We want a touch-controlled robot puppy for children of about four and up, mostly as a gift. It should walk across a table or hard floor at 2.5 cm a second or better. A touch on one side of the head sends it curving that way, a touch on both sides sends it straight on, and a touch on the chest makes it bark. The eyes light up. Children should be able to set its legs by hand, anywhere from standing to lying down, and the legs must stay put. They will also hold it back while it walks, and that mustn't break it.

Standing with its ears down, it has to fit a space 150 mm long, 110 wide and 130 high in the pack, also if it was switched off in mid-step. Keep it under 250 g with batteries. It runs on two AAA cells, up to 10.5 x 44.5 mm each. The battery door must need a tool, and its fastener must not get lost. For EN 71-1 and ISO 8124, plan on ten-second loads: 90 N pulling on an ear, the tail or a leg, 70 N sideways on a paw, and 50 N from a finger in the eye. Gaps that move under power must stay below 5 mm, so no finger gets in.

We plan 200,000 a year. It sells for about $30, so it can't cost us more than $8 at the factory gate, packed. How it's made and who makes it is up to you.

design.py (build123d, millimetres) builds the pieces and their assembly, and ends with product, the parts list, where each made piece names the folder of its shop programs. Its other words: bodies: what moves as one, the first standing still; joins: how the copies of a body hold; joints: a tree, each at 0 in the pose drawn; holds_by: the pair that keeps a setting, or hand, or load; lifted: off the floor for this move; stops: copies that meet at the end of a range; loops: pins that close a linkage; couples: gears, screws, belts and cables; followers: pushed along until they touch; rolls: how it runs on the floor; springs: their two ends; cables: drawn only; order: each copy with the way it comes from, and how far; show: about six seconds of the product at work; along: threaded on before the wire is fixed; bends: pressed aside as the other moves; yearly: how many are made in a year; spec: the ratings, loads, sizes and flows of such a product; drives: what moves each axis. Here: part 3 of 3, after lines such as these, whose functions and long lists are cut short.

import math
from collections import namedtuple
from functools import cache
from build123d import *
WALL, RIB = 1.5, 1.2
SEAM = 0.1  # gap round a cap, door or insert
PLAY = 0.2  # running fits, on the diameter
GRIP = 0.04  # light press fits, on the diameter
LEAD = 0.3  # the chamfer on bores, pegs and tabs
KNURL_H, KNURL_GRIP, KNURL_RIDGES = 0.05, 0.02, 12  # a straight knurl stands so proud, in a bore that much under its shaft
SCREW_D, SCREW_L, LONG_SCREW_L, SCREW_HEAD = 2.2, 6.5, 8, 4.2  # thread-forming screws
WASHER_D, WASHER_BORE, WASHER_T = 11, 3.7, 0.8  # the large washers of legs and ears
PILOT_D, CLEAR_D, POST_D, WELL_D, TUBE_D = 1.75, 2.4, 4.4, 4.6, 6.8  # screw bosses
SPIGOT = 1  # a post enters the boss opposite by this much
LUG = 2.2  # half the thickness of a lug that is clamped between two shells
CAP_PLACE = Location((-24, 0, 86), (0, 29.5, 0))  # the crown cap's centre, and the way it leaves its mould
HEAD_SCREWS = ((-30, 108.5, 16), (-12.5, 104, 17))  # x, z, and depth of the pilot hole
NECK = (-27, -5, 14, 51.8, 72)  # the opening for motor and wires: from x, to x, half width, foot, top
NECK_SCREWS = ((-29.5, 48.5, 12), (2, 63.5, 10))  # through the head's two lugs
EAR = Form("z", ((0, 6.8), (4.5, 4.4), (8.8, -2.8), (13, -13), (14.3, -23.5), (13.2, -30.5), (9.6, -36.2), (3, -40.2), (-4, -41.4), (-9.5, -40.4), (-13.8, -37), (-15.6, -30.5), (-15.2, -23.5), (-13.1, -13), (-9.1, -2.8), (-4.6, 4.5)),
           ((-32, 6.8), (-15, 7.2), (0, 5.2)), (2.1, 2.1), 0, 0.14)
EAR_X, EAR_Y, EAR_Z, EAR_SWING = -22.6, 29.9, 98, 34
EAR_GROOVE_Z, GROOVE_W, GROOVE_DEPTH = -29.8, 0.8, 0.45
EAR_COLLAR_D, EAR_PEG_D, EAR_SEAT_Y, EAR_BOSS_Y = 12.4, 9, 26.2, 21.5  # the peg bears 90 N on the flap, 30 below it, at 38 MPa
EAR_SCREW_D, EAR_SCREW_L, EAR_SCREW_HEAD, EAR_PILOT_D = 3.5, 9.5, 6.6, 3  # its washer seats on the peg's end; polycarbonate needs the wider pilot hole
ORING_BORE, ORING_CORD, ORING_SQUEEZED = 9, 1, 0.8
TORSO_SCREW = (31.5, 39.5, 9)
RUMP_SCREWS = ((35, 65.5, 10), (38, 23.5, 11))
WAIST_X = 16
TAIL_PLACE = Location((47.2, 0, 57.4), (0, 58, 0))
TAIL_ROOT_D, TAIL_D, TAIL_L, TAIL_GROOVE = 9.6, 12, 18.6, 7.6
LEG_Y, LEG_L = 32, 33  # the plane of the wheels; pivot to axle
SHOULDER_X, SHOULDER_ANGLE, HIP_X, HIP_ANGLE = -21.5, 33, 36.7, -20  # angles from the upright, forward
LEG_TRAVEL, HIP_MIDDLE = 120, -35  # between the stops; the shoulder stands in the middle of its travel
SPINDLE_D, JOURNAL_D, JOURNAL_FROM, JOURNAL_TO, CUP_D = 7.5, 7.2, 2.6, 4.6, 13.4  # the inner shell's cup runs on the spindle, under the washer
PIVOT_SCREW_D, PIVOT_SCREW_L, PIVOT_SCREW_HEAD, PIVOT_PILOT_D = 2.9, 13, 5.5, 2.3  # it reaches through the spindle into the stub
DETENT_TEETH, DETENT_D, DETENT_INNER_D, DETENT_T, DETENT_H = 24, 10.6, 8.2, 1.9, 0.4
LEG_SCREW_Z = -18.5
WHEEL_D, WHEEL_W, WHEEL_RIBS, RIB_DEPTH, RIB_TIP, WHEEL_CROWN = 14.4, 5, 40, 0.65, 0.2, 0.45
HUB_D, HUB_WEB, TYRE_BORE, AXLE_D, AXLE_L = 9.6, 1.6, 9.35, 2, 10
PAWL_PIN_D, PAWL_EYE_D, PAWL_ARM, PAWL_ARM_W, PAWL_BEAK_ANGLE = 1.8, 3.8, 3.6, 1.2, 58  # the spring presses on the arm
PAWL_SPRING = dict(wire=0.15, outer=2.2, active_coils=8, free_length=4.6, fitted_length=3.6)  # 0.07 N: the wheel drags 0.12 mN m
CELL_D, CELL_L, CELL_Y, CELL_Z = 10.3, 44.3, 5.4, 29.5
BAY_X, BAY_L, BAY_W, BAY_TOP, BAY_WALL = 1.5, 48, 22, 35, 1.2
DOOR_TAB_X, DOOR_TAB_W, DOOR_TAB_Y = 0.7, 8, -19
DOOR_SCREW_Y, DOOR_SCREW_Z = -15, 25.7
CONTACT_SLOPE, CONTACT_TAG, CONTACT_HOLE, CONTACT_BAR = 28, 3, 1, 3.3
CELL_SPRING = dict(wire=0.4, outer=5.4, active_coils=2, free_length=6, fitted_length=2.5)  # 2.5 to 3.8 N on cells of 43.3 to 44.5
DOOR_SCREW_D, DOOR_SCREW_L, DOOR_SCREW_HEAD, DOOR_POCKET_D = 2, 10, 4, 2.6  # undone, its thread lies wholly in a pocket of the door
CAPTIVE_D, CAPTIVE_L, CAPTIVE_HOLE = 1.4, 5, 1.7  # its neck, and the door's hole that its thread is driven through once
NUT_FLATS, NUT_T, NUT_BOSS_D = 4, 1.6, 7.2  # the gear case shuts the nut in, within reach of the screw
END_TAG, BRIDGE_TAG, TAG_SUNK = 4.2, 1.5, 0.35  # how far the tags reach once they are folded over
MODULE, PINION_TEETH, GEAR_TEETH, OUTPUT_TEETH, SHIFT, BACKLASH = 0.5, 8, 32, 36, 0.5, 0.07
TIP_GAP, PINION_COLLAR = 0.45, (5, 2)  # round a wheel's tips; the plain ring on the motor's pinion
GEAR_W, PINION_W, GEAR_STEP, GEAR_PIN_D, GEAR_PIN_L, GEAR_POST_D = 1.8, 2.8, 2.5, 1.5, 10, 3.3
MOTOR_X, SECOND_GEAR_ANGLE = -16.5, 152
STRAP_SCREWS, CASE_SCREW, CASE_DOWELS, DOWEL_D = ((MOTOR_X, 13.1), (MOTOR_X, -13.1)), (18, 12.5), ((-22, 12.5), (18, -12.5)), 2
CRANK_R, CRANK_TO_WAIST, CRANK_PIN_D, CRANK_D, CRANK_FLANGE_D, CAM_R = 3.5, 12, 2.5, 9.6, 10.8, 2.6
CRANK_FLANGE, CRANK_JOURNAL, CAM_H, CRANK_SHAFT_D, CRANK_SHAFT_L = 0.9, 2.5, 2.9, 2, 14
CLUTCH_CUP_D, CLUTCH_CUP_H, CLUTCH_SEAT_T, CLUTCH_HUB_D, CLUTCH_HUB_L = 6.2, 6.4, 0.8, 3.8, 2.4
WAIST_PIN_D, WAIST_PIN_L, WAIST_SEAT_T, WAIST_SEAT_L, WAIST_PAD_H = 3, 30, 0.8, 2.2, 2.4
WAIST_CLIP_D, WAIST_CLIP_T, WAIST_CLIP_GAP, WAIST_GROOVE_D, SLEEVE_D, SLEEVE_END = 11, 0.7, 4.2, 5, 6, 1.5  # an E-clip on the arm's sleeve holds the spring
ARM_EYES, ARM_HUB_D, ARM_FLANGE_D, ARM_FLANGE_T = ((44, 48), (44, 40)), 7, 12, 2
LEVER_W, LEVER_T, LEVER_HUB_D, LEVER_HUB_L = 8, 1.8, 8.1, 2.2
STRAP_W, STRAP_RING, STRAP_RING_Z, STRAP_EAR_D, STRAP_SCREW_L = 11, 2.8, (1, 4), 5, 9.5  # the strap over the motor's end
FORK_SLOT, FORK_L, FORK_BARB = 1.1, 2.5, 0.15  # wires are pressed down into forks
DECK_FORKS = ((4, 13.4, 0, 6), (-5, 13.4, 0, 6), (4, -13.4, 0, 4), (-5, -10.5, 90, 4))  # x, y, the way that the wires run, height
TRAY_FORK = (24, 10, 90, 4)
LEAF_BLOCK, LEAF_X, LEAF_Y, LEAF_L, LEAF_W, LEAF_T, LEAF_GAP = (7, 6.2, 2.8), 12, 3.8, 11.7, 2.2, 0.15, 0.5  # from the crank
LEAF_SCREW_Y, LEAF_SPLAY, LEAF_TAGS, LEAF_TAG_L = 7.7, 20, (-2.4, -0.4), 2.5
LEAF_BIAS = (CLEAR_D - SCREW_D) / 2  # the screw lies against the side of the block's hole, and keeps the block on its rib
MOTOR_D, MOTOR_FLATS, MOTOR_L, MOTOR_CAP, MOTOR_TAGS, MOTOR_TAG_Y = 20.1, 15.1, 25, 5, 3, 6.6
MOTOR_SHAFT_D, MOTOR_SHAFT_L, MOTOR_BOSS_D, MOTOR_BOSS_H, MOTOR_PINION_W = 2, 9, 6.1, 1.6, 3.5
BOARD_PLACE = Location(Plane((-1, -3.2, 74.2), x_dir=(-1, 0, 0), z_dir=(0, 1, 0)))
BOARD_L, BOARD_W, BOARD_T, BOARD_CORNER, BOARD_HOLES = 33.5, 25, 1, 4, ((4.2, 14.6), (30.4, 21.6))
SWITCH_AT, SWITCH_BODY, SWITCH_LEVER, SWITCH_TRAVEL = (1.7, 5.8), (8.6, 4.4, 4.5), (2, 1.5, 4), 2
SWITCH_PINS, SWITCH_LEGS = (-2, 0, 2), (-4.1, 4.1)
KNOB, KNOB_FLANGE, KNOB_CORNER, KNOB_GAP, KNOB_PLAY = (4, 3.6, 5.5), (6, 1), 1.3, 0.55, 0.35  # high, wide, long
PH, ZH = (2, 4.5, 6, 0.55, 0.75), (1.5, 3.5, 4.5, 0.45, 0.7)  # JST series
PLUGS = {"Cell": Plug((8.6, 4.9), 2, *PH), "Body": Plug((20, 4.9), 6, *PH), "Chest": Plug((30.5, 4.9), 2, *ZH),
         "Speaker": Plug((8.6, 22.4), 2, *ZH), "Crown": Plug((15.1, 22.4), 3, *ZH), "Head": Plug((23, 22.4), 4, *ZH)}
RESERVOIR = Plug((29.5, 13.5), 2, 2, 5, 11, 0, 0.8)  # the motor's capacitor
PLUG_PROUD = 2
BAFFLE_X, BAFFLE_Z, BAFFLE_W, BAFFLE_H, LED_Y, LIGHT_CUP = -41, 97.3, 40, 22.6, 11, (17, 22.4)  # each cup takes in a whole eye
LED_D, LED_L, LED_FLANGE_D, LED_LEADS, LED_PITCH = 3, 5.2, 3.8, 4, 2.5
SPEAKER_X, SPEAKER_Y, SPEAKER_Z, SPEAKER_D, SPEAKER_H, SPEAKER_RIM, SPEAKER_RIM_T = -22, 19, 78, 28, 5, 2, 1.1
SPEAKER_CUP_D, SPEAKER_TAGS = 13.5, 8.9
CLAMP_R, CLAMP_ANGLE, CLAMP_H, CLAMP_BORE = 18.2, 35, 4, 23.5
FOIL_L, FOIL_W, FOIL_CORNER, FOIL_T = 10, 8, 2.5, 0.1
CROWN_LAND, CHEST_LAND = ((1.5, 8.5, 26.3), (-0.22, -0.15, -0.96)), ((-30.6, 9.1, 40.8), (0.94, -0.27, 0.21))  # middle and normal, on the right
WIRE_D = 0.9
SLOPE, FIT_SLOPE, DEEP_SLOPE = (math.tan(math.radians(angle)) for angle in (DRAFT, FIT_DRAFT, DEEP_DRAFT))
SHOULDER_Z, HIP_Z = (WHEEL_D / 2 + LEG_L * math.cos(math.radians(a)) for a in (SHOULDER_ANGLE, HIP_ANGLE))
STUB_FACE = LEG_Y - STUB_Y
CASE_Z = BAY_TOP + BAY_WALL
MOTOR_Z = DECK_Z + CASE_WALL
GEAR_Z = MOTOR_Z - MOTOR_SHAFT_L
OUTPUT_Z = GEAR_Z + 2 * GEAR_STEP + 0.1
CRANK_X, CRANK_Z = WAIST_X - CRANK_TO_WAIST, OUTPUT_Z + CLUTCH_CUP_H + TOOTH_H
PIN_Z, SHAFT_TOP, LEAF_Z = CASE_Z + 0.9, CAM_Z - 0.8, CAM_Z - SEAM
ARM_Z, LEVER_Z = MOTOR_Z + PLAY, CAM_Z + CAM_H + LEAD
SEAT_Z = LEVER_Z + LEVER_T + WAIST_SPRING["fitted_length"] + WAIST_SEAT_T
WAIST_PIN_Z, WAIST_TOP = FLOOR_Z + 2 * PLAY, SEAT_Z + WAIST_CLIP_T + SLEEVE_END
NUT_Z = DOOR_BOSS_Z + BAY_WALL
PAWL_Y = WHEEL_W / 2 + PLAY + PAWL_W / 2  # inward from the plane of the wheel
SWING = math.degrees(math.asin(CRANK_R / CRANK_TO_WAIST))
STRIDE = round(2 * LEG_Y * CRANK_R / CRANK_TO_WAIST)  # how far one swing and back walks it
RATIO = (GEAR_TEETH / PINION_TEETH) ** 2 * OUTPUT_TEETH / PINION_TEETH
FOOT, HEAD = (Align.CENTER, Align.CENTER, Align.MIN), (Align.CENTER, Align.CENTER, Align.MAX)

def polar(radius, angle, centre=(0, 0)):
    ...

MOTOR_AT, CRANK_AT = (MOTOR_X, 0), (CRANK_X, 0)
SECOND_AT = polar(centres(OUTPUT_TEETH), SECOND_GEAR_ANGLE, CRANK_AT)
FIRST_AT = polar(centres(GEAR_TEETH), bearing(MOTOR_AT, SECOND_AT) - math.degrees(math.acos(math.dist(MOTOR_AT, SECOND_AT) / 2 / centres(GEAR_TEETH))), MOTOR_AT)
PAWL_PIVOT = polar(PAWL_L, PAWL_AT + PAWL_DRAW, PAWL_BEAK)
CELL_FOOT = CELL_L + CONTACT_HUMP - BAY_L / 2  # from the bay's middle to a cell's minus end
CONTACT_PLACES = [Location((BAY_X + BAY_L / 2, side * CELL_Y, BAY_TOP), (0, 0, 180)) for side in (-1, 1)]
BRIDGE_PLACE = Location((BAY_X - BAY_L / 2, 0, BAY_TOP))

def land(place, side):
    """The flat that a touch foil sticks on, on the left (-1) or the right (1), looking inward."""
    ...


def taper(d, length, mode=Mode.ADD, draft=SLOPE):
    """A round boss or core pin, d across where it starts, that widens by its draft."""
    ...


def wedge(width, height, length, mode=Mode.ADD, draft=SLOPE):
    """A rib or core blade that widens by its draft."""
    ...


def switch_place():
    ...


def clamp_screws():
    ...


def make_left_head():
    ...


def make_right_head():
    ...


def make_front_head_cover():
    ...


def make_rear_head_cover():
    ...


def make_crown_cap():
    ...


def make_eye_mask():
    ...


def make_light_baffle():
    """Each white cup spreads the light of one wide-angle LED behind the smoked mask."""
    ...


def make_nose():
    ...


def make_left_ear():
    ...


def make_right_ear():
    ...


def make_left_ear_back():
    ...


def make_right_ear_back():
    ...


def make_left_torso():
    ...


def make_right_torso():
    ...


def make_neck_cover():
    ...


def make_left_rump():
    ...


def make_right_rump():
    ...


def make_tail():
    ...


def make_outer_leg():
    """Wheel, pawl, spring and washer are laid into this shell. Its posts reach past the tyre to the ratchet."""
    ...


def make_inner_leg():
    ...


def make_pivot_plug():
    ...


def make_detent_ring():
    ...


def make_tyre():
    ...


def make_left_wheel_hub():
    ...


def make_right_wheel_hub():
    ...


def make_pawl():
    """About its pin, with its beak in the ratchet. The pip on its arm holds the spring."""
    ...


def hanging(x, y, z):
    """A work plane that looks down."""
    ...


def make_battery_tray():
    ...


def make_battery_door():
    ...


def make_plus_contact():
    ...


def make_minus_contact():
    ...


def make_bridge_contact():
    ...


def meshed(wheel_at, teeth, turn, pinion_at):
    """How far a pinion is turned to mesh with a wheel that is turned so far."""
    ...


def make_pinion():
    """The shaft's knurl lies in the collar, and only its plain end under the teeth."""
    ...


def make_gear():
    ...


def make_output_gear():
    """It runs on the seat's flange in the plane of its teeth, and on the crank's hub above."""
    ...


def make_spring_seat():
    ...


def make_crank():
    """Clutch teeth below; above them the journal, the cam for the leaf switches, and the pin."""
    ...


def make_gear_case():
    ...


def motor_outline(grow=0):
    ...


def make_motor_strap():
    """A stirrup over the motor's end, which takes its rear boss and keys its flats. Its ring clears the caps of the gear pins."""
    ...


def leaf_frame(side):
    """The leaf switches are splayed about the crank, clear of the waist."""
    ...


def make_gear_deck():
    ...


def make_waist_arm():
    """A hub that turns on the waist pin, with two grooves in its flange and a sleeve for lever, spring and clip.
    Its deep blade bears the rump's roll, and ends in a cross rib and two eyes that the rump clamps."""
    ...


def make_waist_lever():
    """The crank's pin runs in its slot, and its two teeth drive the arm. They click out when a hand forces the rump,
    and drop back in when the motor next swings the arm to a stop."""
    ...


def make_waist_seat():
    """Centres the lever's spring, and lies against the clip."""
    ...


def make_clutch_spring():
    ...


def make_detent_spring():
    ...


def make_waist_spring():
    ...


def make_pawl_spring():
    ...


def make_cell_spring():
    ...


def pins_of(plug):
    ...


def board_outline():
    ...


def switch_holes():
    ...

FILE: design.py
def make_board():
    holes = [(at, CLEAR_D) for at in BOARD_HOLES] + switch_holes() + [(at, plug.hole) for plug in (*PLUGS.values(), RESERVOIR) for at in pins_of(plug)]
    with BuildPart() as board:
        with BuildSketch():
            Polygon(*board_outline(), align=None)
            for at, d in holes:
                with Locations(at):
                    Circle(d / 2, mode=Mode.SUBTRACT)
        extrude(amount=BOARD_T)
    return board.part


def make_switch_knob():
    """Its flange stays behind the head's wall."""
    high, wide, long = KNOB
    with BuildPart() as knob:
        wedge(high, wide, long, draft=-SLOPE)
        fillet(knob.edges().group_by(Axis.Z)[1], KNOB_CORNER)
        fillet(knob.faces().sort_by(Axis.Z)[-1].edges(), KNOB_CORNER - PLAY)
        Box(high + SEAM, KNOB_FLANGE[0], KNOB_FLANGE[1], align=FOOT)
        Box(SWITCH_LEVER[0] - GRIP, SWITCH_LEVER[1] - GRIP, SWITCH_LEVER[2] - KNOB_GAP, align=FOOT, mode=Mode.SUBTRACT)
    return knob.part


def make_speaker_clamp():
    with BuildPart() as clamp:
        with BuildSketch():
            SlotCenterToCenter(2 * CLAMP_R, POST_D + 1)
            with GridLocations(2 * CLAMP_R, 0, 2, 1):
                Circle(CLEAR_D / 2, mode=Mode.SUBTRACT)
        extrude(amount=WALL)
        taper(CLAMP_BORE + 2 * WALL + PLAY, CLAMP_H, draft=-SLOPE)
        taper(CLAMP_BORE, CLAMP_H, Mode.SUBTRACT)
    return clamp.part


def make_touch_foil():
    with BuildPart() as foil:
        with BuildSketch():
            RectangleRounded(FOIL_L, FOIL_W, FOIL_CORNER)
        extrude(amount=FOIL_T)
    return foil.part


# ---------------------------------------------------------------- bought parts

def make_screw(length=SCREW_L, d=SCREW_D, head=SCREW_HEAD, neck=0):
    """A pan head over a pointed shank; the captive machine screw has a neck, and a blunt end."""
    height = 0.82 * d
    with BuildPart() as screw:
        Cylinder(head / 2, height, align=FOOT)
        fillet(screw.edges().sort_by(Axis.Z)[-1], d / 3)
        with Locations((0, 0, -neck)):
            Cylinder(d / 2, length - neck, align=HEAD)
        if neck:
            Cylinder(CAPTIVE_D / 2, neck, align=HEAD)
        chamfer(screw.edges().sort_by(Axis.Z)[0], LEAD if neck else 0.4 * d)
        with Locations((0, 0, height)), PolarLocations(0, 2, angular_range=180):  # cross recess
            Box(d, 0.5, 1, align=HEAD, mode=Mode.SUBTRACT)
    return screw.part


def make_washer():
    with BuildPart() as washer:
        Cylinder(WASHER_D / 2, WASHER_T, align=FOOT)
        Cylinder(WASHER_BORE / 2, WASHER_T, align=FOOT, mode=Mode.SUBTRACT)
    return washer.part


def make_nut():
    with BuildPart() as nut:
        with BuildSketch():
            RegularPolygon(NUT_FLATS / 2, 6, major_radius=False)
            Circle(DOOR_SCREW_D / 2, mode=Mode.SUBTRACT)
        extrude(amount=NUT_T)
    return nut.part


def make_waist_clip():
    with BuildPart() as clip:
        with BuildSketch():
            Circle(WAIST_CLIP_D / 2)
            Circle(WAIST_GROOVE_D / 2, mode=Mode.SUBTRACT)
            Rectangle(WAIST_CLIP_D, WAIST_CLIP_GAP, align=(Align.MIN, Align.CENTER), mode=Mode.SUBTRACT)
        extrude(amount=WAIST_CLIP_T)
    return clip.part


def knurl(d, start, end):
    """Raises a straight knurl on a shaft along z."""
    with Locations((0, 0, start)), PolarLocations(d / 2 - KNURL_H, KNURL_RIDGES):
        Box(2 * math.sqrt(2) * KNURL_H, 2 * math.sqrt(2) * KNURL_H, end - start, rotation=(0, 0, 45), align=FOOT)


def make_pin(d, length, *knurls):
    with BuildPart() as pin:
        Cylinder(d / 2, length, align=FOOT)
        chamfer(pin.edges().filter_by(GeomType.CIRCLE), d / 10)
        for band in knurls:
            knurl(d, *band)
    return pin.part


def make_crank_shaft():
    return make_pin(CRANK_SHAFT_D, CRANK_SHAFT_L, (OUTPUT_Z + PLAY + CRANK_SHAFT_L - SHAFT_TOP, CRANK_SHAFT_L - 1))


def make_cell():
    with BuildPart() as cell:
        Cylinder(CELL_D / 2, CELL_L - 1.2, align=FOOT)
        chamfer(cell.edges().filter_by(GeomType.CIRCLE), 0.4)
        Cylinder(1.85, CELL_L, align=FOOT)
    return cell.part


def make_o_ring():
    with BuildPart() as ring:
        Torus((ORING_BORE + ORING_CORD) / 2, ORING_CORD / 2)
    return ring.part


def make_led():
    with BuildPart() as led:
        Cylinder(LED_D / 2, LED_L, align=FOOT)
        fillet(led.edges().sort_by(Axis.Z)[-1], LED_D / 2 - SEAM)
        Cylinder(LED_FLANGE_D / 2, 1, align=FOOT)
        with GridLocations(LED_PITCH, 0, 2, 1):
            Box(0.5, 0.5, LED_LEADS, align=HEAD)
    return led.part


def make_motor():
    with BuildPart() as motor:
        extrude(motor_outline(), MOTOR_CAP - MOTOR_L)
        fillet(motor.faces().sort_by(Axis.Z)[-1].edges(), 0.9)
        extrude(motor_outline(-0.5), -MOTOR_L)
        Cylinder(MOTOR_BOSS_D / 2, MOTOR_BOSS_H, align=FOOT)
        Cylinder(MOTOR_SHAFT_D / 2 + 0.02, 2 * MOTOR_BOSS_H + 2, mode=Mode.SUBTRACT)
        with Locations((0, 0, -MOTOR_L)):
            Cylinder(MOTOR_BOSS_D / 2, MOTOR_TAGS / 2, align=HEAD)
            with GridLocations(2 * MOTOR_TAG_Y, 0, 2, 1):
                Box(0.4, 2, MOTOR_TAGS, align=HEAD)
    return motor.part


def make_motor_shaft():
    with BuildPart() as shaft:
        with Locations((0, 0, MOTOR_SHAFT_L)):
            Cylinder(MOTOR_SHAFT_D / 2, MOTOR_SHAFT_L + MOTOR_BOSS_H + 0.9, align=HEAD)
        chamfer(shaft.edges().sort_by(Axis.Z)[-1], 0.2)
        knurl(MOTOR_SHAFT_D, MOTOR_SHAFT_L - MOTOR_PINION_W - PINION_COLLAR[1] + LEAD, MOTOR_SHAFT_L - MOTOR_PINION_W - SEAM)
    return shaft.part


def make_leaf_switch():
    """Its block and both tags. The screw hole is the origin, and the blades lie toward -y."""
    long, wide, high = LEAF_BLOCK
    with BuildPart() as switch:
        with Locations((0, POST_D / 2 - wide / 2)):
            Box(long, wide, high)
        Cylinder(CLEAR_D / 2, high, mode=Mode.SUBTRACT)
        with Locations(*[(long / 2, y) for y in LEAF_TAGS]):
            Box(LEAF_TAG_L, LEAF_T, LEAF_W, align=(Align.MIN, Align.CENTER, Align.CENTER))
    return switch.part


def make_leaf_blade():
    with BuildPart() as blade:
        with Locations((-LEAF_BLOCK[0] / 2, LEAF_Y - LEAF_SCREW_Y)):
            Box(LEAF_L, LEAF_T, LEAF_W, align=(Align.MAX, Align.MIN, Align.CENTER))
    return blade.part


def make_slide_switch():
    long, wide, deep = SWITCH_BODY
    with BuildPart() as switch:
        Box(long, deep, wide, align=FOOT)
        with Locations((0, -deep / 2, wide / 2)):
            Box(SWITCH_LEVER[0] + SWITCH_TRAVEL, 2, SWITCH_LEVER[1] + PLAY, mode=Mode.SUBTRACT)
        with Locations(*[(x, 0) for x in SWITCH_PINS]):
            Box(0.6, 0.4, 3.2, align=HEAD)
        with Locations(*[(x, 0) for x in SWITCH_LEGS]):
            Box(0.3, 1.1, 3, align=HEAD)
    return switch.part


def make_switch_lever():
    with BuildPart() as lever:
        with Locations((-SWITCH_TRAVEL / 2, 0.95 - SWITCH_BODY[2] / 2, SWITCH_BODY[1] / 2)):
            Box(SWITCH_LEVER[0], SWITCH_LEVER[2] + 0.95, SWITCH_LEVER[1], align=(Align.CENTER, Align.MAX, Align.CENTER))
    return lever.part


def make_plug(plug, grip=GRIP):
    with BuildPart() as housing:
        with Locations((0, -plug.skew, 1)):
            Box(plug.pitch * plug.ways + 1 + grip, plug.width - 1, plug.height + PLUG_PROUD - 1, align=FOOT)
            with Locations((0, 0.25 - plug.width / 2, 1)):  # its key
                Box(plug.pitch, 0.5, plug.height - 2, align=FOOT)
    return housing.part


def make_socket(plug):
    with BuildPart() as header:
        with Locations((0, -plug.skew)):
            Box(plug.pitch * plug.ways + 2, plug.width, plug.height, align=FOOT)
        add(make_plug(plug, 0), mode=Mode.SUBTRACT)
        with GridLocations(plug.pitch, 0, plug.ways, 1):
            Cylinder(0.25, 3, align=HEAD)
    return header.part


def make_speaker():
    rim, floor = SPEAKER_D / 2 - SPEAKER_RIM, -3.1
    with BuildPart() as speaker:
        with BuildSketch(Plane.XZ):
            with BuildLine():
                basket = Polyline((5, -1.8), (rim - 0.8, -0.4), (rim, -0.4), (rim, 0), (SPEAKER_D / 2, 0), (SPEAKER_D / 2, -SPEAKER_RIM_T), (rim - 0.3, -SPEAKER_RIM_T),
                                  (rim - 0.6, floor), (SPEAKER_CUP_D / 2, floor), (SPEAKER_CUP_D / 2, -SPEAKER_H), (0, -SPEAKER_H), (0, -0.6))
                TangentArc(basket @ 1, basket @ 0, tangent=(1, 0))
            make_face()
        revolve(axis=Axis.Z)
        with Locations((0, SPEAKER_TAGS, floor)):
            Box(5, 3.6, 0.8, align=HEAD)
    return speaker.part


# ---------------------------------------------------------------- places

def across(x, y, z, side=1):
    """A place whose z axis points to the right (1) or the left (-1)."""
    return Location((x, y, z), (-90 * side, 0, 0))


Leg = namedtuple("Leg", "name pivot shell on side frame turned travel")
LEGS = [
    Leg(f"{hand} {end} leg", f"{hand} {pivot}", f"{hand.title()} {shell}-1", on, side, frame := Location((x, side * LEG_Y, z), (0, angle, 0)),
        frame * Rot(0, 0, 90 + 90 * side), [middle - angle - LEG_TRAVEL / 2, middle - angle + LEG_TRAVEL / 2])
    for end, pivot, shell, on, x, z, angle, middle in (("front", "shoulder", "torso", "body", SHOULDER_X, SHOULDER_Z, SHOULDER_ANGLE, SHOULDER_ANGLE),
                                                       ("hind", "hip", "rump", "rump", HIP_X, HIP_Z, HIP_ANGLE, HIP_MIDDLE))
    for hand, side in (("left", -1), ("right", 1))]
WHEEL_PLACES = [leg.frame * across(0, 0, -LEG_L, -1) for leg in LEGS]
PAWL_PLACES = [leg.frame * across(PAWL_PIVOT[0], -leg.side * PAWL_Y, PAWL_PIVOT[1], -1) for leg in LEGS]
PAWL_SPRING_PLACES = [place * Location((PAWL_ARM_W, PAWL_ARM, 0), (0, 90, 0)) for place in PAWL_PLACES]
RING_Y = STUB_FACE - DETENT_H
EAR_PLACES = {-1: Location((EAR_X, -EAR_Y, EAR_Z), (0, EAR_SWING, 0)), 1: Location((EAR_X, EAR_Y, EAR_Z))}
SECOND_TURN = meshed(CRANK_AT, OUTPUT_TEETH, 0, SECOND_AT)
FIRST_TURN = meshed(SECOND_AT, GEAR_TEETH, SECOND_TURN, FIRST_AT)
MOTOR_PLACE = Location((MOTOR_X, 0, MOTOR_Z), (180, 0, 90))
CELL_PLACES = [Location((BAY_X + side * CELL_FOOT, side * CELL_Y, CELL_Z), (0, -90 * side, 0)) for side in (-1, 1)]
LEAF_PLACES = [leaf_frame(side) * Location((0, 0, LEAF_Z + LEAF_BLOCK[2] / 2), (90 - 90 * side, 0, 0)) for side in (-1, 1)]
LED_PLACES = [Location((BAFFLE_X + RIB + 1, side * LED_Y, BAFFLE_Z), (0, -90, 0)) for side in (-1, 1)]
FOIL_PLACES = [*[CAP_PLACE * land(CROWN_LAND, side).location for side in (-1, 1)], land(CHEST_LAND, -1).location]
SPEAKER_PLACE = across(SPEAKER_X, SPEAKER_Y, SPEAKER_Z) * Rot(0, 0, 180)
CLAMP_Y = SPEAKER_Y - SPEAKER_RIM_T - CLAMP_H
SCREW_SEAT = SPIGOT + WALL
PIVOT_WASHER_Y, EAR_WASHER_Y = JOURNAL_TO + SEAM, EAR_BOSS_Y - ORING_SQUEEZED


def plug_place(name):
    return BOARD_PLACE * Pos(*PLUGS[name].at, BOARD_T)


if __name__ == "__main__":
    screw, long_screw, strap_screw, washer = make_screw(), make_screw(LONG_SCREW_L), make_screw(STRAP_SCREW_L), make_washer()
    pivot_screw, ear_screw = make_screw(PIVOT_SCREW_L, PIVOT_SCREW_D, PIVOT_SCREW_HEAD), make_screw(EAR_SCREW_L, EAR_SCREW_D, EAR_SCREW_HEAD)
    outer_leg, inner_leg, pivot_plug, ring, spring = make_outer_leg(), make_inner_leg(), make_pivot_plug(), make_detent_ring(), make_detent_spring()
    tyre, pawl, pawl_spring, axle = make_tyre(), make_pawl(), make_pawl_spring(), make_pin(AXLE_D, AXLE_L)
    left_hub, right_hub = make_left_wheel_hub(), make_right_wheel_hub()
    gear, gear_pin, leaf_switch, leaf_blade = make_gear(), make_pin(GEAR_PIN_D, GEAR_PIN_L), make_leaf_switch(), make_leaf_blade()
    cell, cell_spring, led, foil, o_ring = make_cell(), make_cell_spring(), make_led(), make_touch_foil(), make_o_ring()
    assembly = Compound(children=[
        Location() * make_left_torso(),  # Left torso-1
        Location() * make_right_torso(),  # Right torso-1
        *[across(x, LUG + SCREW_SEAT, z) * screw for x, z, _ in NECK_SCREWS],  # Neck screw
        across(TORSO_SCREW[0], SCREW_SEAT, TORSO_SCREW[1]) * screw,  # Torso screw-1
        Location() * make_left_head(),  # Left head-1
        Location() * make_right_head(),  # Right head-1
        *[across(x, SCREW_SEAT, z) * screw for x, z, _ in HEAD_SCREWS],  # Head screw
        Location() * make_front_head_cover(),  # Front head cover-1
        Location() * make_rear_head_cover(),  # Rear head cover-1
        Location() * make_neck_cover(),  # Neck cover-1
        CAP_PLACE * make_crown_cap(),  # Crown cap-1
        Location() * make_eye_mask(),  # Eye mask-1
        Location() * make_light_baffle(),  # Light baffle-1
        Location() * make_nose(),  # Nose-1
        EAR_PLACES[-1] * make_left_ear(),  # Left ear-1
        EAR_PLACES[-1] * make_left_ear_back(),  # Left ear back-1
        EAR_PLACES[1] * make_right_ear(),  # Right ear-1
        EAR_PLACES[1] * make_right_ear_back(),  # Right ear back-1
        *[across(EAR_X, side * (EAR_BOSS_Y - ORING_SQUEEZED / 2), EAR_Z) * o_ring for side in (-1, 1)],  # Friction ring
        *[across(EAR_X, side * EAR_WASHER_Y, EAR_Z, -side) * washer for side in (-1, 1)],  # Ear washer
        *[across(EAR_X, side * (EAR_WASHER_Y - WASHER_T), EAR_Z, -side) * ear_screw for side in (-1, 1)],  # Ear screw
        Location() * make_left_rump(),  # Left rump-1
        Location() * make_right_rump(),  # Right rump-1
        *[across(x, SCREW_SEAT, z) * screw for x, z, _ in RUMP_SCREWS],  # Rump screw
        across(ARM_EYES[0][0], LUG + SCREW_SEAT, ARM_EYES[0][1]) * screw,  # Arm screw-1
        TAIL_PLACE * make_tail(),  # Tail-1
        *[leg.turned * outer_leg for leg in LEGS],  # Outer leg
        *[leg.turned * inner_leg for leg in LEGS],  # Inner leg
        *[leg.turned * across(0, SCREW_SEAT, LEG_SCREW_Z) * screw for leg in LEGS],  # Leg screw
        *[leg.turned * across(0, -PIVOT_WASHER_Y, 0, -1) * washer for leg in LEGS],  # Pivot washer
        *[leg.turned * across(0, -PIVOT_WASHER_Y - WASHER_T, 0, -1) * pivot_screw for leg in LEGS],  # Pivot screw
        *[leg.turned * pivot_plug for leg in LEGS],  # Pivot plug
        *[leg.turned * across(0, RING_Y, 0) * ring for leg in LEGS],  # Detent ring
        *[leg.turned * across(0, -JOURNAL_FROM, 0) * spring for leg in LEGS],  # Detent spring
        *[leg.turned * across(0, -AXLE_L / 2, -LEG_L) * axle for leg in LEGS],  # Axle
        *[place * left_hub for place in WHEEL_PLACES[::2]],  # Left wheel hub
        *[place * right_hub for place in WHEEL_PLACES[1::2]],  # Right wheel hub
        *[place * tyre for place in WHEEL_PLACES],  # Tyre
        *[place * pawl for place in PAWL_PLACES],  # Pawl
        *[place * pawl_spring for place in PAWL_SPRING_PLACES],  # Pawl spring
        Location() * make_battery_tray(),  # Battery tray-1
        Location() * make_battery_door(),  # Battery door-1
        hanging(DOOR_TAB_X, DOOR_SCREW_Y, DOOR_SCREW_Z).location * make_screw(DOOR_SCREW_L, DOOR_SCREW_D, DOOR_SCREW_HEAD, CAPTIVE_L),  # Door screw-1
        Location((DOOR_TAB_X, DOOR_SCREW_Y, NUT_Z)) * make_nut(),  # Door nut-1
        CONTACT_PLACES[0] * make_plus_contact(),  # Plus contact-1
        CONTACT_PLACES[1] * make_minus_contact(),  # Minus contact-1
        BRIDGE_PLACE * make_bridge_contact(),  # Bridge contact-1
        *[place * Pos(0, 0, -CELL_SPRING["fitted_length"]) * cell_spring for place in CELL_PLACES],  # Cell spring
        *[place * cell for place in CELL_PLACES],  # Cell
        Location() * make_gear_case(),  # Gear case-1
        Location() * make_gear_deck(),  # Gear deck-1
        Location((*CASE_SCREW, MOTOR_Z)) * screw,  # Case screw-1
        Location((*MOTOR_AT, MOTOR_Z)) * make_motor_strap(),  # Motor strap-1
        *[Location((*at, MOTOR_Z + STRAP_RING_Z[1])) * strap_screw for at in STRAP_SCREWS],  # Strap screw
        MOTOR_PLACE * make_motor(),  # Motor-1
        MOTOR_PLACE * make_motor_shaft(),  # Motor shaft-1

        Location((*MOTOR_AT, GEAR_Z), (0, 0, meshed(FIRST_AT, GEAR_TEETH, FIRST_TURN, MOTOR_AT))) * make_pinion(),  # Pinion-1
        Location((*FIRST_AT, GEAR_Z), (0, 0, FIRST_TURN)) * gear,  # Gear-1
        Location((*SECOND_AT, GEAR_Z + GEAR_STEP), (0, 0, SECOND_TURN)) * gear,  # Gear-2
        *[Location((*at, PIN_Z)) * gear_pin for at in (FIRST_AT, SECOND_AT)],  # Gear pin
        Location((*CRANK_AT, OUTPUT_Z)) * make_output_gear(),  # Output gear-1
        Location((*CRANK_AT, OUTPUT_Z)) * make_spring_seat(),  # Spring seat-1
        Location((*CRANK_AT, OUTPUT_Z + CLUTCH_SEAT_T)) * make_clutch_spring(),  # Clutch spring-1
        Location((*CRANK_AT, CRANK_Z)) * make_crank(),  # Crank-1
        Location((*CRANK_AT, SHAFT_TOP - CRANK_SHAFT_L)) * make_crank_shaft(),  # Crank shaft-1
        Location((WAIST_X, 0, WAIST_PIN_Z)) * make_pin(WAIST_PIN_D, WAIST_PIN_L),  # Waist pin-1
        Location() * make_waist_arm(),  # Waist arm-1
        Location((WAIST_X, 0, LEVER_Z)) * make_waist_lever(),  # Waist lever-1
        Location((WAIST_X, 0, LEVER_Z + LEVER_T)) * make_waist_spring(),  # Waist spring-1
        hanging(WAIST_X, 0, SEAT_Z).location * make_waist_seat(),  # Waist seat-1
        Location((WAIST_X, 0, SEAT_Z)) * make_waist_clip(),  # Waist clip-1
        *[place * leaf_switch for place in LEAF_PLACES],  # Leaf switch
        *[place * Pos(0, y, 0) * leaf_blade for y in (0, LEAF_T + LEAF_GAP) for place in LEAF_PLACES],  # Leaf blade
        *[leaf_frame(side) * Pos(0, -side * LEAF_BIAS, LEAF_Z + LEAF_BLOCK[2]) * long_screw for side in (-1, 1)],  # Leaf screw
        BOARD_PLACE * make_board(),  # Board-1
        *[BOARD_PLACE * Pos(*at, BOARD_T) * screw for at in BOARD_HOLES],  # Board screw
        switch_place() * make_slide_switch(),  # Power switch-1
        switch_place() * make_switch_lever(),  # Switch lever-1
        switch_place() * across(-SWITCH_TRAVEL / 2, -SWITCH_BODY[2] / 2 - KNOB_GAP, SWITCH_BODY[1] / 2, -1) * make_switch_knob(),  # Switch knob-1
        plug_place("Cell") * make_socket(PLUGS["Cell"]),  # Cell socket-1
        plug_place("Cell") * make_plug(PLUGS["Cell"]),  # Cell plug-1
        plug_place("Body") * make_socket(PLUGS["Body"]),  # Body socket-1
        plug_place("Body") * make_plug(PLUGS["Body"]),  # Body plug-1
        plug_place("Chest") * make_socket(PLUGS["Chest"]),  # Chest socket-1
        plug_place("Chest") * make_plug(PLUGS["Chest"]),  # Chest plug-1
        plug_place("Speaker") * make_socket(PLUGS["Speaker"]),  # Speaker socket-1
        plug_place("Speaker") * make_plug(PLUGS["Speaker"]),  # Speaker plug-1
        plug_place("Crown") * make_socket(PLUGS["Crown"]),  # Crown socket-1
        plug_place("Crown") * make_plug(PLUGS["Crown"]),  # Crown plug-1
        plug_place("Head") * make_socket(PLUGS["Head"]),  # Head socket-1
        plug_place("Head") * make_plug(PLUGS["Head"]),  # Head plug-1
        *[place * led for place in LED_PLACES],  # Eye LED
        *[place * foil for place in FOIL_PLACES],  # Touch foil
        SPEAKER_PLACE * make_speaker(),  # Speaker-1
        across(SPEAKER_X, CLAMP_Y, SPEAKER_Z) * Rot(0, 0, -CLAMP_ANGLE) * make_speaker_clamp(),  # Speaker clamp-1
        *[across(x, CLAMP_Y, z, -1) * screw for x, z in clamp_screws()],  # Clamp screw
    ])


# ---------------------------------------------------------------- product

WHITE, BLUE, NATURAL = "#f4f4f6 plastic", "#0b55a5 plastic", "#e8e4d8 plastic"
UP, DOWN, LEFT, RIGHT, FRONT, REAR = [0, 0, 1], [0, 0, -1], [0, -1, 0], [0, 1, 0], [-1, 0, 0], [1, 0, 0]
NUMBERED = list(enumerate(LEGS, 1))
EARS = [(1, "left", -1), (2, "right", 1)]
CONTACTS = ["Plus contact-1", "Minus contact-1", "Bridge contact-1"]
HUBS = [f"{hand} wheel hub-{n}" for n in (1, 2) for hand in ("Left", "Right")]


def made(material, finish, *names, **more):
    return {name: {"folder": name.lower().replace(" ", "_"), "material": material, "finish": finish, **more} for name in names}


def bought(what, *names, **more):
    return {name: {"bought": what, **more} for name in names}


def connector(name):
    ways, power = PLUGS[name].ways, PLUGS[name].pitch == PH[0]
    header, plug = (f"PH header B{ways}B-PH-K", f"PH plug PHR-{ways}") if power else (f"ZH header B{ways}B-ZR", f"ZH plug ZHR-{ways}")
    amps, more = 2 if power else 1, dict(material="PA6", finish=NATURAL, grams=round((ways + 1) * (0.05 if power else 0.03), 2))
    return bought(f"JST {header}, {ways} pins, {amps} A", f"{name} socket", **more) | bought(f"JST {plug} with crimp contacts, {amps} A", f"{name} plug", **more)


def copies(name, count):
    return [f"{name}-{k + 1}" for k in range(count)]


def put(names, way=None, travel=30, **more):
    return {"put": [names] if isinstance(names, str) else names, **({"from": list(way), "travel": travel} if way else {}), **more}


def group(name, *steps):
    return {"group": name, "steps": list(steps)}


def point(place, *local):
    return list((place * Pos(*local)).position) if local else list(place.position)


def wire(colour, name, pin, *way):
    """A wire from its terminal, along the way given, to a pin of a plug."""
    plug = PLUGS[name]
    mouth = point(BOARD_PLACE, *pins_of(plug)[pin - 1], BOARD_T + plug.height + PLUG_PROUD)
    points = [Vector(p) for p in (*way, Vector(mouth) + Vector(0, 1.5, 0), mouth)]
    headings = [(b - a).normalized() for a, b in zip(points[:1] + points, points[1:-1] + [points[-2] + Vector(0, -9, 0), points[-1]])]
    return {"d": WIRE_D, "finish": f"{colour} plastic", "through": [["body", list(p), list(h)] for p, h in zip(points, headings)]}


def neck_wire(colour, name, pin, lane, *way):
    """A wire from the torso, up one of the lanes beside the motor."""
    x, y = NECK[1] - 2.5 - lane % 2 * 1.1, NECK[2] - 1.4 - lane // 2 * 1.1
    end = point(BOARD_PLACE, *pins_of(PLUGS[name])[pin - 1], 0)
    return wire(colour, name, pin, *way, (x, y, MOTOR_Z + 12), (x, y, MOTOR_Z + 22), ((x + 2 * end[0]) / 3, y - 0.5, end[2] - 2))


def through(fork, floor, level, way=1):
    """The two points where a wire enters and leaves a fork, at that level from its floor."""
    x, y, turn, _ = fork
    return [(*polar(way * side * FORK_L, turn, (x, y)), floor + (level + 0.6) * (WIRE_D + SEAM)) for side in (-1, 1)]


def wiring():
    tags = [point(place, CONTACT_TAG / 2 - END_TAG, 0, BAY_WALL) for place in CONTACT_PLACES]
    leaves = [(point(place, LEAF_BLOCK[0] / 2 + LEAF_TAG_L, y, 0), point(place, LEAF_BLOCK[0] / 2 + LEAF_TAG_L + 2, y + 1.5, 0)) for place in LEAF_PLACES for y in LEAF_TAGS]
    motor = [(MOTOR_X, side * MOTOR_TAG_Y, MOTOR_Z + MOTOR_L + MOTOR_TAGS) for side in (-1, 1)]
    foils = [(point(place, 1 - FOIL_L / 2, 0, FOIL_T), point(place, -FOIL_L / 2, 0, 2.5)) for place in FOIL_PLACES]
    leds = [(point(place, x, 0, -LED_LEADS), point(place, x + 2, 0, -LED_LEADS - 1.5)) for place in LED_PLACES for x in (-LED_PITCH / 2, LED_PITCH / 2)]
    speaker = [point(SPEAKER_PLACE, x, SPEAKER_TAGS, -3.9) for x in (-1.4, 1.4)]

    def right_side(level):
        z = MOTOR_Z + 0.6 + level
        return [(13, 14.6, z), *through(DECK_FORKS[0], MOTOR_Z, level, -1), through(DECK_FORKS[1], MOTOR_Z, level, -1)[0], (DECK_FORKS[1][0] - 1.5, DECK_FORKS[1][1], z), (-9.5 + level / 3, 13.2, z + 4 - level / 2)]

    def left_side(level):
        z = MOTOR_Z + 0.6 + level
        return [(13, -14.6, z), *through(DECK_FORKS[2], MOTOR_Z, level, -1), (-2.6, -14.6, z), *through(DECK_FORKS[3], MOTOR_Z, level), (-5, 0, z + 1), (-5, 6, z + 1.2), (-6, 9.6, z + 4.5)]

    return [
        neck_wire("red", "Cell", 1, 0, tags[0], (26.6, -3.5, 38.2), *through(TRAY_FORK, CASE_Z, 1), (23.2, 15.4, 42), (20, 15.8, 47.8), *right_side(1)),
        neck_wire("black", "Cell", 2, 1, tags[1], (26.6, 4.2, 37), *through(TRAY_FORK, CASE_Z, 0), (22.6, 15.6, 40.5), (19.6, 15.9, 46.6), *right_side(0)),
        *[neck_wire("yellow", "Body", 1 + k, 4 + k, *leaves[k], (19.5 - k, -16.2, 49 + 2 * k), *left_side(k)) for k in (0, 1)],
        *[neck_wire("green", "Body", 3 + k, 2 + k, *leaves[2 + k], (19.5 - k, 16.2, 51 + k), *right_side(2 + k)) for k in (0, 1)],
        wire("orange", "Body", 5, motor[1], (-18.5, 7.8, 76), (-22, 9.8, 77.5)),
        wire("blue", "Body", 6, motor[0], (-20, -6.8, 76), (-27, -6.6, 73), (-29.5, -2, 71.8), (-29.5, 6, 72.5), (-27.5, 9.8, 76)),
        wire("white", "Chest", 1, *foils[2], (-26.8, -12.5, 42.5), (-24.8, -14, 50.5), (-23.5, -12.2, 57), (-24.5, -11.5, 65), (-30, -4, 69), (-31.5, 6, 71), (-31, 9, 76)),
        # The speaker's leads are 85 long, so that they can be plugged in with the right head beside the left. Their loop lies in the muzzle.
        *[wire(colour, "Speaker", 1 + k, speaker[k], (-26 - k, 12.8 - k, 86), (-34, 11.5 - k, 80), (-44, 11.5 - k, 74), (-50, 8.5 - k, 78), (-45, 8 - k, 82.5), (-35, 11 - k, 83.5), (-26, 11 - k, 91), (-14, 10 - k, 94))
          for k, colour in enumerate(("brown", "grey"))],
        *[wire(colour, "Head", 1 + k, *leds[k], (-29 + k, -8, 100 + k), (-27 + k, -3, 102 + k), (-23 - k, 5, 100.5)) for k, colour in enumerate(("red", "black"))],
        *[wire(colour, "Head", 3 + k, *leds[2 + k], (-28, 9.5, 96 + k)) for k, colour in enumerate(("red", "black"))],
        wire("white", "Crown", 1, *foils[0], (-17.5, -3, 104), (-16.5, 5.5, 100)),
        wire("white", "Crown", 3, *foils[1], (-18, 8, 101))]


product = {
    "name": "Touch-controlled robot puppy",
    "yearly": 200000,
    "pieces": {
        **made("ABS", WHITE, "Left head", "Right head", "Crown cap", "Left torso", "Right torso", "Left rump", "Right rump", "Battery tray", "Battery door",
               "Gear case", "Gear deck", "Motor strap", "Light baffle", "Speaker clamp", "Switch knob", "Front head cover", "Rear head cover", "Neck cover"),
        **made("ABS", BLUE, "Nose", "Left ear", "Right ear", "Tail", "Outer leg", "Inner leg", "Pivot plug"),
        **made("PC", "#0c0c0e plastic", "Eye mask"),
        **made("PC-GF20", BLUE, "Left ear back", "Right ear back"),
        **made("acetal (POM)", NATURAL, "Pinion", "Gear", "Output gear", "Spring seat", "Crank", "Waist lever", "Waist seat", "Detent ring", "Pawl"),
        **made("acetal (POM)", "black plastic", "Left wheel hub", "Right wheel hub"),
        **made("zinc (Zamak 5)", "zinc steel", "Waist arm"),  # die-cast
        **made("TPE", "black rubber", "Tyre"),
        **made("phosphor bronze", "nickel", "Plus contact", "Minus contact", "Bridge contact", set=True),
        **made("copper", "copper", "Touch foil"),
        **made("spring steel", "steel", "Detent spring", "Clutch spring", "Waist spring", "Pawl spring"),
        **made("spring steel", "nickel", "Cell spring"),
        **made("FR4", "green", "Board"),
        **bought(f"TAPPING {SCREW_D}x{SCREW_L}", *[f"{use} screw" for use in ("Neck", "Torso", "Head", "Rump", "Arm", "Leg", "Case", "Board", "Clamp")]),
        **bought(f"TAPPING {SCREW_D}x{LONG_SCREW_L}", "Leaf screw"),
        **bought(f"TAPPING {SCREW_D}x{STRAP_SCREW_L}", "Strap screw"),
        **bought(f"TAPPING {PIVOT_SCREW_D}x{PIVOT_SCREW_L}", "Pivot screw"),
        **bought(f"TAPPING {EAR_SCREW_D}x{EAR_SCREW_L}", "Ear screw"),
        **bought(f"large or penny washer ISO7093 M3.5, {WASHER_D} x {WASHER_T}, zinc steel", "Pivot washer", "Ear washer", material="mild steel", finish="zinc steel", grams=0.53),
        **bought(f"captive pan head screw M{DOOR_SCREW_D} x {DOOR_SCREW_L}, necked under the head", "Door screw", material="steel", finish="zinc steel", grams=0.31,
                 threads=[{"male": True, "d": DOOR_SCREW_D, "pitch": 0.4, "from": [0, 0, -CAPTIVE_L], "to": [0, 0, -DOOR_SCREW_L]}]),
        **bought(f"ISO4032 M{DOOR_SCREW_D}", "Door nut"),
        **bought(f"DIN6799 {WAIST_GROOVE_D}", "Waist clip"),
        **bought(f"ISO2338 {WAIST_PIN_D}x{WAIST_PIN_L}", "Waist pin"),
        **bought(f"ISO2338 {AXLE_D}x{AXLE_L}", "Axle"),
        **bought(f"ISO2338 {GEAR_PIN_D}x{GEAR_PIN_L}", "Gear pin"),
        **bought(f"knurled steel shaft {CRANK_SHAFT_D} x {CRANK_SHAFT_L}", "Crank shaft", material="steel", finish="nickel", grams=0.35),
        **bought(f"ORING {ORING_BORE}x{ORING_CORD}", "Friction ring"),
        **bought("CELL AAA", "Cell", grams=11.5),
        **bought("LED 3", "Eye LED"),  # yellow-green, 2 V
        **bought("small brushed DC motor 130, 3 V, 12000 rpm, knurled shaft", "Motor", material="steel", finish="zinc steel", grams=16.6),
        **bought("small brushed DC motor 130, 3 V, 12000 rpm, knurled shaft", "Motor shaft", material="steel", finish="steel", grams=0.27),
        **bought("leaf switch, normally open, 12 V 0.5 A", "Leaf switch", material="PA6", finish="black plastic", grams=0.2),
        **bought("leaf switch, normally open, 12 V 0.5 A", "Leaf blade", material="phosphor bronze", finish="bronze", grams=0.04, flexible=True),
        **bought("slide switch SPDT, 8.6 x 4.4, 2 mm travel, lever 4, right angle", "Power switch", material="zinc steel", finish="zinc steel", grams=0.37),
        **bought("slide switch SPDT, 8.6 x 4.4, 2 mm travel, lever 4, right angle", "Switch lever", material="pom", finish="black plastic", grams=0.04),
        **bought("toy speaker with film cone, 28 mm, 8 ohm, 0.5 W", "Speaker", material="zinc steel", finish="zinc steel", grams=5.4),
        **{piece: what for name in PLUGS for piece, what in connector(name).items()}},
    "bodies": {
        "body": ["Left torso-1"],
        "rump": ["Left rump-1", "Right rump-1", "Tail-1", "Arm screw-1", *copies("Rump screw", 2), *[f"Pivot {part}-{n}" for part in ("screw", "washer") for n in (3, 4)],
                 *[f"Waist {part}-1" for part in ("arm", "lever", "spring", "seat", "clip")]],
        "crank": ["Crank-1", "Crank shaft-1", "Output gear-1", "Clutch spring-1", "Spring seat-1"],
        "second gear": ["Gear-2"],
        "first gear": ["Gear-1"],
        "rotor": ["Motor shaft-1", "Pinion-1"],
        "switch": ["Switch lever-1", "Switch knob-1"],
        **{f"{hand} ear": [f"{hand.title()} ear-1", f"{hand.title()} ear back-1", f"Ear screw-{n}", f"Ear washer-{n}", f"Friction ring-{n}"] for n, hand, _ in EARS},
        **{leg.name: [f"{piece}-{n}" for piece in ("Outer leg", "Inner leg", "Leg screw", "Pivot plug", "Axle", "Detent spring", "Pawl spring")] for n, leg in NUMBERED},
        **{f"detent {n}": [f"Detent ring-{n}"] for n, _ in NUMBERED},
        **{f"wheel {n}": [HUBS[n - 1], f"Tyre-{n}"] for n, _ in NUMBERED},
        **{f"pawl {n}": [f"Pawl-{n}"] for n, _ in NUMBERED}},
    "joins": [
        ["Pinion-1", "Motor shaft-1", "press"], ["Crank-1", "Crank shaft-1", "press"], ["Spring seat-1", "Crank shaft-1", "press"],
        ["Door nut-1", "Battery tray-1", "press"], ["Left head-1", "Right head-1", "glue"],  # at the posts of chin and muzzle
        ["Front head cover-1", "Right head-1", "glue"], ["Rear head cover-1", "Right head-1", "glue"], ["Neck cover-1", "Right torso-1", "glue"],
        *[[strip, "Battery tray-1", "stake"] for strip in CONTACTS],  # their tags are folded over, not upset
        ["Cell spring-1", "Bridge contact-1", "solder"], ["Cell spring-2", "Minus contact-1", "solder"],
        *[[part, "Board-1", "solder"] for part in ("Power switch-1", *[f"{name} socket-1" for name in PLUGS])],
        *[[f"{name} plug-1", f"{name} socket-1", "press"] for name in PLUGS],  # held by their contacts and friction lugs
        ["Switch knob-1", "Switch lever-1", "press"],
        *[[part, "Light baffle-1", "glue"] for part in ("Eye mask-1", *copies("Eye LED", 2))],
        ["Touch foil-1", "Crown cap-1", "glue"], ["Touch foil-2", "Crown cap-1", "glue"], ["Touch foil-3", "Left torso-1", "glue"],  # the foil is self-adhesive
        *[[f"{hand.title()} ear-1", f"{hand.title()} ear back-1", "glue"] for _, hand, _ in EARS],
        *[[f"Tyre-{n}", HUBS[n - 1], "press"] for n, _ in NUMBERED],  # stretched on
        *[[f"Pivot plug-{n}", f"Outer leg-{n}", "glue"] for n, _ in NUMBERED]],
    "joints": [
        {"name": "crank", "type": "hinge", "on": "body", "moves": "crank", "at": [*CRANK_AT, CRANK_Z], "axis": UP},
        {"name": "waist", "type": "hinge", "on": "body", "moves": "rump", "at": [WAIST_X, 0, ARM_Z], "axis": UP, "range": [-SWING, SWING]},  # the crank's stroke; by hand it goes on to its stops
        *[{"name": name, "type": "hinge", "on": "body", "moves": name, "at": [*at, GEAR_Z], "axis": UP} for name, at in (("second gear", SECOND_AT), ("first gear", FIRST_AT), ("rotor", MOTOR_AT))],
        {"name": "power", "type": "slide", "on": "body", "moves": "switch", "at": point(switch_place()), "axis": DOWN, "range": [0, SWITCH_TRAVEL]},
        *[{"name": f"{hand} ear", "type": "hinge", "on": "body", "moves": f"{hand} ear", "at": point(EAR_PLACES[side]), "axis": RIGHT,
           "holds_by": [f"Friction ring-{n}", f"{hand.title()} head-1"]} for n, hand, side in EARS],
        *[{"name": leg.pivot, "type": "hinge", "on": leg.on, "moves": leg.name, "at": point(leg.frame), "axis": RIGHT, "range": leg.travel,
           "holds_by": [f"Detent ring-{n}", leg.shell], "lifted": True} for n, leg in NUMBERED],
        *[{"name": f"detent {n}", "type": "slide", "on": leg.name, "moves": f"detent {n}", "at": point(leg.turned, 0, RING_Y, 0), "axis": [0, leg.side, 0], "range": [0, DETENT_H + PLAY]} for n, leg in NUMBERED],
        *[{"name": f"wheel {n}", "type": "hinge", "on": leg.name, "moves": f"wheel {n}", "at": point(WHEEL_PLACES[n - 1]), "axis": LEFT}
          for n, leg in NUMBERED],
        *[{"name": f"pawl {n}", "type": "hinge", "on": leg.name, "moves": f"pawl {n}", "at": point(PAWL_PLACES[n - 1]), "axis": RIGHT, "range": [-1, 6]} for n, leg in NUMBERED]],
    "stops": [{"joint": leg.pivot, "at": end, "between": [f"Inner leg-{n}", leg.shell]} for n, leg in NUMBERED for end in leg.travel],
    "loops": [{"between": ["rump", "crank"], "type": "slot", "at": [CRANK_X - CRANK_R, 0, LEVER_Z + LEVER_T / 2], "axis": UP, "along": REAR}],
    "couples": [
        {"follows": "second gear", "drive": "crank", "ratio": -OUTPUT_TEETH / PINION_TEETH, "between": ["Gear-2", "Output gear-1"]},
        {"follows": "first gear", "drive": "second gear", "ratio": -GEAR_TEETH / PINION_TEETH, "between": ["Gear-1", "Gear-2"]},
        {"follows": "rotor", "drive": "first gear", "ratio": -GEAR_TEETH / PINION_TEETH, "between": ["Pinion-1", "Gear-1"]}],
    "followers": [
        *[{"joint": f"detent {n}", "between": [f"Detent ring-{n}", leg.shell], "toward": -1} for n, leg in NUMBERED],
        *[{"joint": f"pawl {n}", "between": [f"Pawl-{n}", HUBS[n - 1]], "toward": -1} for n, _ in NUMBERED]],
    "springs": [
        *[{"copy": f"Detent spring-{n}", "from": [leg.name, point(leg.turned, 0, -JOURNAL_FROM, 0)], "to": [f"detent {n}", point(leg.turned, 0, RING_Y - DETENT_T, 0)]} for n, leg in NUMBERED],
        *[{"copy": f"Pawl spring-{n}", "from": [f"pawl {n}", point(place)], "to": [leg.name, point(place, 0, 0, PAWL_SPRING["fitted_length"])]} for (n, leg), place in zip(NUMBERED, PAWL_SPRING_PLACES)],
        *[{"copy": f"Cell spring-{n}", "from": ["body", point(place, 0, 0, -CELL_SPRING["fitted_length"])], "to": ["body", point(place)]} for n, place in enumerate(CELL_PLACES, 1)]],
    "bends": [[blade, "Crank-1"] for blade in copies("Leaf blade", 4)],  # the outer blades are bent through the inner ones
    "drives": [{"joint": "crank", "by": ["Motor-1", "Motor shaft-1"], "rated": 0.025, "peak": 0.03, "speed": 9000 * 6 / RATIO, "brake": False}],  # the clutch sets the peak
    "rolls": {"along": FRONT, "wheels": [[f"wheel {n}", f"Tyre-{n}"] for n, _ in NUMBERED]},
    # Rails. VBAT: 3 V from the two cells, through a 1.1 A resettable fuse; 0.6 A walking, about 1.4 A for a moment at the start.
    # VCC: VBAT behind a P-channel FET that the slide switch turns on, so that "off" cuts the motor and all else.
    # +3V3: from VCC by a boost converter that runs down to 0.9 V, 0.2 A; controller, voice chip and eyes ride out the motor's start on it.
    # Cell plug: the cells. Body plug: 1 to 4 the left and right leaf switches, to inputs of the controller; 5, 6 motor, on a bridge of
    #   four 4 A FETs across VCC. Chest and crown plugs: the foils, to touch inputs. Head plug: the eye LEDs, 13 mA each through a FET.
    # Speaker plug: the push-pull output of the voice chip, which holds 40 s of sound.
    "cables": wiring(),
    "order": [
        group("output", put("Crank-1"), put("Crank shaft-1", DOWN), put("Output gear-1", DOWN), put("Clutch spring-1", DOWN), put("Spring seat-1", DOWN)),
        group("motor", put(["Motor-1", "Motor shaft-1"]), put("Pinion-1", DOWN)),
        group("waist", put("Waist arm-1"), *[put(f"Waist {part}-1", UP) for part in ("lever", "spring", "seat")], put("Waist clip-1", FRONT)),
        group("gearbox", put("Gear case-1"), put(copies("Gear pin", 2), UP), put("Gear-1", UP), put("Gear-2", UP), put("@output", UP),
              put("Gear deck-1", UP), put("Case screw-1", UP), put("@motor", UP, 40), put("Motor strap-1", UP, 40), put(copies("Strap screw", 2), UP),
              *[put([f"Leaf switch-{n}", f"Leaf blade-{n}", f"Leaf blade-{n + 2}"], UP) for n in (1, 2)], put(copies("Leaf screw", 2), UP), put("Waist pin-1", UP, 40), put("@waist", UP, 40)),
        group("bridge", put("Bridge contact-1"), put("Cell spring-1", REAR)),
        group("minus", put("Minus contact-1"), put("Cell spring-2", FRONT)),
        group("tray", put("Battery tray-1"), put("Door nut-1", UP), *[put(name, DOWN) for name in ("Plus contact-1", "@minus", "@bridge")]),
        group("eyes", put("Light baffle-1"), put(copies("Eye LED", 2), REAR), put("Eye mask-1", FRONT)),
        group("board", put("Board-1"), put(["Power switch-1", "Switch lever-1"], RIGHT), put([f"{name} socket-1" for name in PLUGS], RIGHT), put("Switch knob-1", REAR)),
        group("cap", put("Crown cap-1"), *[put(f"Touch foil-{n}", Plane(FOIL_PLACES[n - 1]).z_dir) for n in (1, 2)]),
        *[group(f"{hand} ear", put(f"{hand.title()} ear back-1"), put(f"{hand.title()} ear-1", [0, side, 0])) for _, hand, side in EARS],
        group("left head", put("Left head-1"), put("@left ear", LEFT), put("Friction ring-1", RIGHT), put("Ear washer-1", RIGHT), put("Ear screw-1", RIGHT), put("@eyes", RIGHT, 60),
              put("Nose-1", RIGHT), put("@cap", RIGHT, 50), put("@board", path=[[0, 8, 0], [0, 0, -12], [0, 25, 0]]), put(copies("Board screw", 2), RIGHT),
              put(["Crown plug-1", "Head plug-1"], RIGHT)),
        group("right head", put("Right head-1"), put("@right ear", RIGHT), put("Friction ring-2", LEFT), put("Ear washer-2", LEFT), put("Ear screw-2", LEFT), put("Speaker-1", LEFT),
              put("Speaker clamp-1", LEFT), put(copies("Clamp screw", 2), LEFT)),
        *[group(f"wheel {n}", put(HUBS[n - 1]), put(f"Tyre-{n}", [0, leg.side, 0])) for n, leg in NUMBERED],
        *[group(leg.name, put(f"Outer leg-{n}"), *[put(name, [0, -leg.side, 0]) for name in (f"Pivot washer-{n}", f"Axle-{n}", f"@wheel {n}", f"Pawl-{n}", f"Pawl spring-{n}", f"Inner leg-{n}",
                                                                                              f"Leg screw-{n}", f"Detent spring-{n}", f"Detent ring-{n}")]) for n, leg in NUMBERED],
        put("Left torso-1"), put("Touch foil-3", RIGHT), put("@left head", RIGHT, 70), put("@tray", RIGHT, 50), put("@gearbox", RIGHT, 60),
        put([f"{name} plug-1" for name in ("Cell", "Body", "Chest")], RIGHT), put("Speaker plug-1", path=[[0, 8, 0], [0, 0, -10], [0, 25, 0]]),
        put("@right head", RIGHT, 50), put(copies("Head screw", 2), RIGHT, 40),
        put("Right torso-1", path=[[0, 13, 0], [0, 10, -14], [0, 30, 0]]), put([*copies("Neck screw", 2), "Torso screw-1"], RIGHT, 40),
        put(["Front head cover-1", "Rear head cover-1", "Neck cover-1"], RIGHT),
        put("Left rump-1", LEFT, 50), put("Tail-1", RIGHT), put("Right rump-1", RIGHT, 50), put([*copies("Rump screw", 2), "Arm screw-1"], RIGHT, 40),
        *[put(name, [0, leg.side, 0]) for n, leg in NUMBERED for name in (f"@{leg.name}", f"Pivot screw-{n}", f"Pivot plug-{n}")],
        put(copies("Cell", 2), DOWN),
        put("Battery door-1", [0, -0.9, -0.45], turn={"at": [BAY_X, 13.4, 20.2], "axis": REAR, "angle": 22}), put("Door screw-1", DOWN)],
    "show": [
        {"light": True, "seconds": 0.4},
        {"move": {"crank": 2160, "roll": 6 * STRIDE}, "seconds": 3, "steady": True},
        {"move": {"left ear": -EAR_SWING}, "seconds": 0.5},
        {"move": {leg.pivot: 60 if leg.on == "body" else -60 for leg in LEGS}, "seconds": 1},
        {"move": {"crank": 2880}, "seconds": 1, "steady": True},
        {"move": {leg.pivot: 0 for leg in LEGS}, "seconds": 1}],
    "spec": {
        "grams": 220,
        "volts": 3,
        "size": [130, None, 118],
        "loads": [  # the 10-second pulls of the toy safety standards EN 71-1 and ISO 8124, and a child's poke; none of them lasts
            {"on": "Tail-1", "newtons": 90, "way": list(Plane(TAIL_PLACE).z_dir), "at": point(TAIL_PLACE, 0, 0, TAIL_GROOVE)},
            {"on": "Right ear-1", "newtons": 90, "way": RIGHT, "at": point(EAR_PLACES[1], 0, -EAR.flare * EAR_GROOVE_Z, EAR_GROOVE_Z)},
            *[{"on": f"Outer leg-{n}", "newtons": 90, "way": list(-Plane(leg.frame).z_dir), "at": point(leg.frame, 0, -WALL, LEG_SCREW_Z)} for n, leg in NUMBERED[::2]],
            {"on": "Outer leg-2", "newtons": 70, "way": RIGHT, "at": point(LEGS[1].frame, 0, WHEEL_W, -LEG_L)},
            {"on": "Eye mask-1", "newtons": 50, "way": REAR}]},
}
